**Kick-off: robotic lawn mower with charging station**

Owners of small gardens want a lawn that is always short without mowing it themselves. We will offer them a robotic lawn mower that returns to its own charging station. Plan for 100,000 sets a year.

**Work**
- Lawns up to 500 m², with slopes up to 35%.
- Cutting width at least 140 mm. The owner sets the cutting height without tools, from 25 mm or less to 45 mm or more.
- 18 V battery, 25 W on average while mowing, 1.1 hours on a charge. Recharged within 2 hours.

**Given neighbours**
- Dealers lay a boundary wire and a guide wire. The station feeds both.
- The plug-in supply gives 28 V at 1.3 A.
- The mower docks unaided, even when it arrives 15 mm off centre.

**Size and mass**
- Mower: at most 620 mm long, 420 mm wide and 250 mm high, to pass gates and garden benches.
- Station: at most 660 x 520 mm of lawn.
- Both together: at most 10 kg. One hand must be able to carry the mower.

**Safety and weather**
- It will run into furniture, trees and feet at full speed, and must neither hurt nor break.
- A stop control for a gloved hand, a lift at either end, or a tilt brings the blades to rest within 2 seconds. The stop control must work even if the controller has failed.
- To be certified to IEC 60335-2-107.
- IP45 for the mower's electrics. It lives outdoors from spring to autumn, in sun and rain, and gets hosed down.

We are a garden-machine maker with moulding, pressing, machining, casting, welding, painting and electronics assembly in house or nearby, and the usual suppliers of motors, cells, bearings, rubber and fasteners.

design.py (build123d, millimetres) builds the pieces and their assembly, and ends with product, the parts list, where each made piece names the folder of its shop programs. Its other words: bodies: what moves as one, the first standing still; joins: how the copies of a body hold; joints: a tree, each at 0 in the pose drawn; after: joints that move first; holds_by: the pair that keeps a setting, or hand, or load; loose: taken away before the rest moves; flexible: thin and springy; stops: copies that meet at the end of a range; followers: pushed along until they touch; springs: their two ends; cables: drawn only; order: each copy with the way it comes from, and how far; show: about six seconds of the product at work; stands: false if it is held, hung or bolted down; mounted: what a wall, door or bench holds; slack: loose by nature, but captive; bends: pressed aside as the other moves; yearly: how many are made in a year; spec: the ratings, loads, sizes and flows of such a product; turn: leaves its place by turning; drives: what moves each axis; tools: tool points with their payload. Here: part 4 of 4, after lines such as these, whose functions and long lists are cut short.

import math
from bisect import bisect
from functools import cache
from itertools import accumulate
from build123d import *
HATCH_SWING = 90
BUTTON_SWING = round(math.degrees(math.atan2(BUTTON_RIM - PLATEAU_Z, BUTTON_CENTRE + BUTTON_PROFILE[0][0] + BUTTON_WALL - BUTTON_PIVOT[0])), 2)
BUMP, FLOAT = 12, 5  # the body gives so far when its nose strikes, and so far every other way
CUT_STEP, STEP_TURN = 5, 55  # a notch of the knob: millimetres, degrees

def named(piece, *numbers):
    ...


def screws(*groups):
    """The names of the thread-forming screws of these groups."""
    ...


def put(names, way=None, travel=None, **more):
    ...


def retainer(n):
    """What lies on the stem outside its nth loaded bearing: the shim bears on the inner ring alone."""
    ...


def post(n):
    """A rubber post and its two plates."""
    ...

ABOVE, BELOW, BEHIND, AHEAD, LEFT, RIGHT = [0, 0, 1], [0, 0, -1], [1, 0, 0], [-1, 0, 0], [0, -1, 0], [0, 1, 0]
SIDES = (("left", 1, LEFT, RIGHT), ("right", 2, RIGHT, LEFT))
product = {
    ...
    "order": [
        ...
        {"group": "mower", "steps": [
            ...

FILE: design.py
            {"group": "caster", "steps": [
                put("Caster stem-1"), put("Spring pin-1", RIGHT, 15), put("Spring pin-2", BEHIND, 15), *(put(copy, way, 50) for n, way in ((1, ABOVE), (2, RIGHT)) for copy in retainer(n)[::-1]),
                {"group": "caster wheel", "steps": [
                    put("Caster half-1"), put("Caster half-2", RIGHT, 20), put(["Bearing outer ring-3", "Bearing inner ring-3"], LEFT, 20),
                    put("Caster spacer-1", RIGHT, 35), put(["Bearing outer ring-4", "Bearing inner ring-4"], RIGHT, 20)]},
                put("@caster wheel", RIGHT, 45), *(put(copy, RIGHT, 15) for copy in (*retainer(3), "Push-on clip-1")), put("Caster cap-1", RIGHT, 10)]},
            put("@caster", BELOW, 50), *(put(f"Drop {name}-1", ABOVE, 20) for name in ("washer", "magnet", "screw")),
            put("Battery-1", ABOVE, 70), put("Battery pad-1", ABOVE, 50), put("Battery holder-1", ABOVE, 60), put(screws("holder"), ABOVE, 50), put("Sealing cord-1", ABOVE, 10),
            {"group": "lid", "steps": [
                put("Upper chassis-1"), put(named("Panel seal", 1, 2), ABOVE, 10), put(["Stop switch-1", "Switch plunger-1"], ABOVE, 25), put("Vent-1", ABOVE, 15), put(["Switch nut-1", "Vent nut-1"], BELOW, 25),
                put(["Display-1", "Keypad-1", "Grommet-1"], ABOVE, 15), put(["Detent case-1", "Detent ball-1"], ABOVE, 15),
                put("Radio module-1", BELOW, 50), put(screws("radio"), BELOW, 50), put(["Main board-1", "Front board-1"], BELOW, 25), put(screws("main board", "front board"), BELOW, 25)]},
            put("@lid", ABOVE, 80), put(screws("chassis"), ABOVE, 20), put("Height knob-1", ABOVE, 20), put("Knob screw-1", ABOVE, 12),
            put("Charging socket-1", ABOVE, 20), put(screws("socket"), ABOVE, 25), put(named("Charging plate", 1, 2), ABOVE, 10), put(screws("plates"), ABOVE, 15),
            *(step for side, n, out, inward in SIDES for step in (
                {"group": f"{side} wheel", "steps": [put(f"Drive wheel-{n}"), put(f"Wheel trim-{n}", out, 15), put(screws(f"{side} trim"), inward, 25)]},
                put(f"@{side} wheel", out, 35), put(f"Wheel washer-{n}", out, 25), put(f"Wheel nut-{n}", out, 25), put(f"Hub cap-{n}", out, 15))),
            {"group": "disc", "steps": [
                put("Cutting disc-1"), put(named("Blade nut", 1, 2, 3), ABOVE, 10), put(named("Blade", 1, 2, 3), BELOW, 10), put(named("Blade screw", 1, 2, 3), BELOW, 15)]},
            put("@disc", BELOW, 25), put("Washer-1", BELOW, 10), put("Cutter screw-5", BELOW, 20),
            {"group": "shell", "steps": [
                put("Body-1"), put("Sensor magnet-1", BELOW, 10), put("Catch magnet-1", ABOVE, 10), put("Rear skirt-1", BELOW, 100), put(screws("skirt"), BELOW, 20),
                *(put(post(n), BELOW, 15) for n in (1, 2, 3, 4)), put(named("Washer", 4, 5, 6, 7), ABOVE, 15), put(named("Post screw", 1, 2, 3, 4), ABOVE, 20),
                {"group": "hatch", "steps": [put("Hatch-1"), put("Catch magnet-2", BELOW, 10)]},
                put("@hatch", ABOVE, 40), put("Trim-1", ABOVE, 50), put(screws("trim"), BELOW, 20), put("Top cover-1", ABOVE, 50), put(screws("cover"), BELOW, 20),
                put(named("Button spring", 1, 2), ABOVE, 25), put("Stop button-1", ABOVE, 45), put(named("Washer", 2, 3), BELOW, 10), put(screws("button"), BELOW, 15),
                put("Rear panel-1", ABOVE, 35), put(screws("panel"), BELOW, 20)]},
            put("@shell", ABOVE, 170), put(named("Washer", 8, 9), BELOW, 10), put(named("Post screw", 5, 6), BELOW, 15),
            *(put(named(f"Lift {name}", 1, 2), BELOW, 35) for name in ("sleeve", "washer", "screw"))]},
        put("@mower", path=[[-70, 0, 1.5], [0, 0, 60]]),
    ],
    "show": [
        {"move": {"hatch": HATCH_SWING}, "seconds": 0.7}, {"move": {"height knob": -3 * STEP_TURN}, "seconds": 0.8}, {"move": {"hatch": 0}, "seconds": 0.5},
        {"move": {"travel.slide": 120, "left wheel": 67, "right wheel": 67, "caster wheel": 174}, "seconds": 0.6, "steady": True},
        {"move": {"travel.slide": 520, "left wheel": 289, "right wheel": 289, "caster swivel": 180, "caster wheel": -400, "disc": 2880}, "seconds": 2, "steady": True},
        {"move": {"body.slide": BUMP - 2, "disc": 3240}, "seconds": 0.2}, {"move": {"body.slide": 0, "disc": 3600}, "seconds": 0.2},
        {"move": {"travel.turn": 60, "left wheel": 203, "right wheel": 375, "caster swivel": 90, "caster wheel": -830, "disc": 5400}, "seconds": 1.2, "steady": True},
        {"move": {"stop button": BUTTON_SWING}, "seconds": 0.4},
    ],
    # Both stand by themselves; in use ground screws, which are not drawn, fix the station to the lawn
    "stands": False, "mounted": ["Station base-1"],
    "spec": {"grams": 8600, "volts": 18, "watts": 25, "ip": 45, "run_hours": 1.1},
}
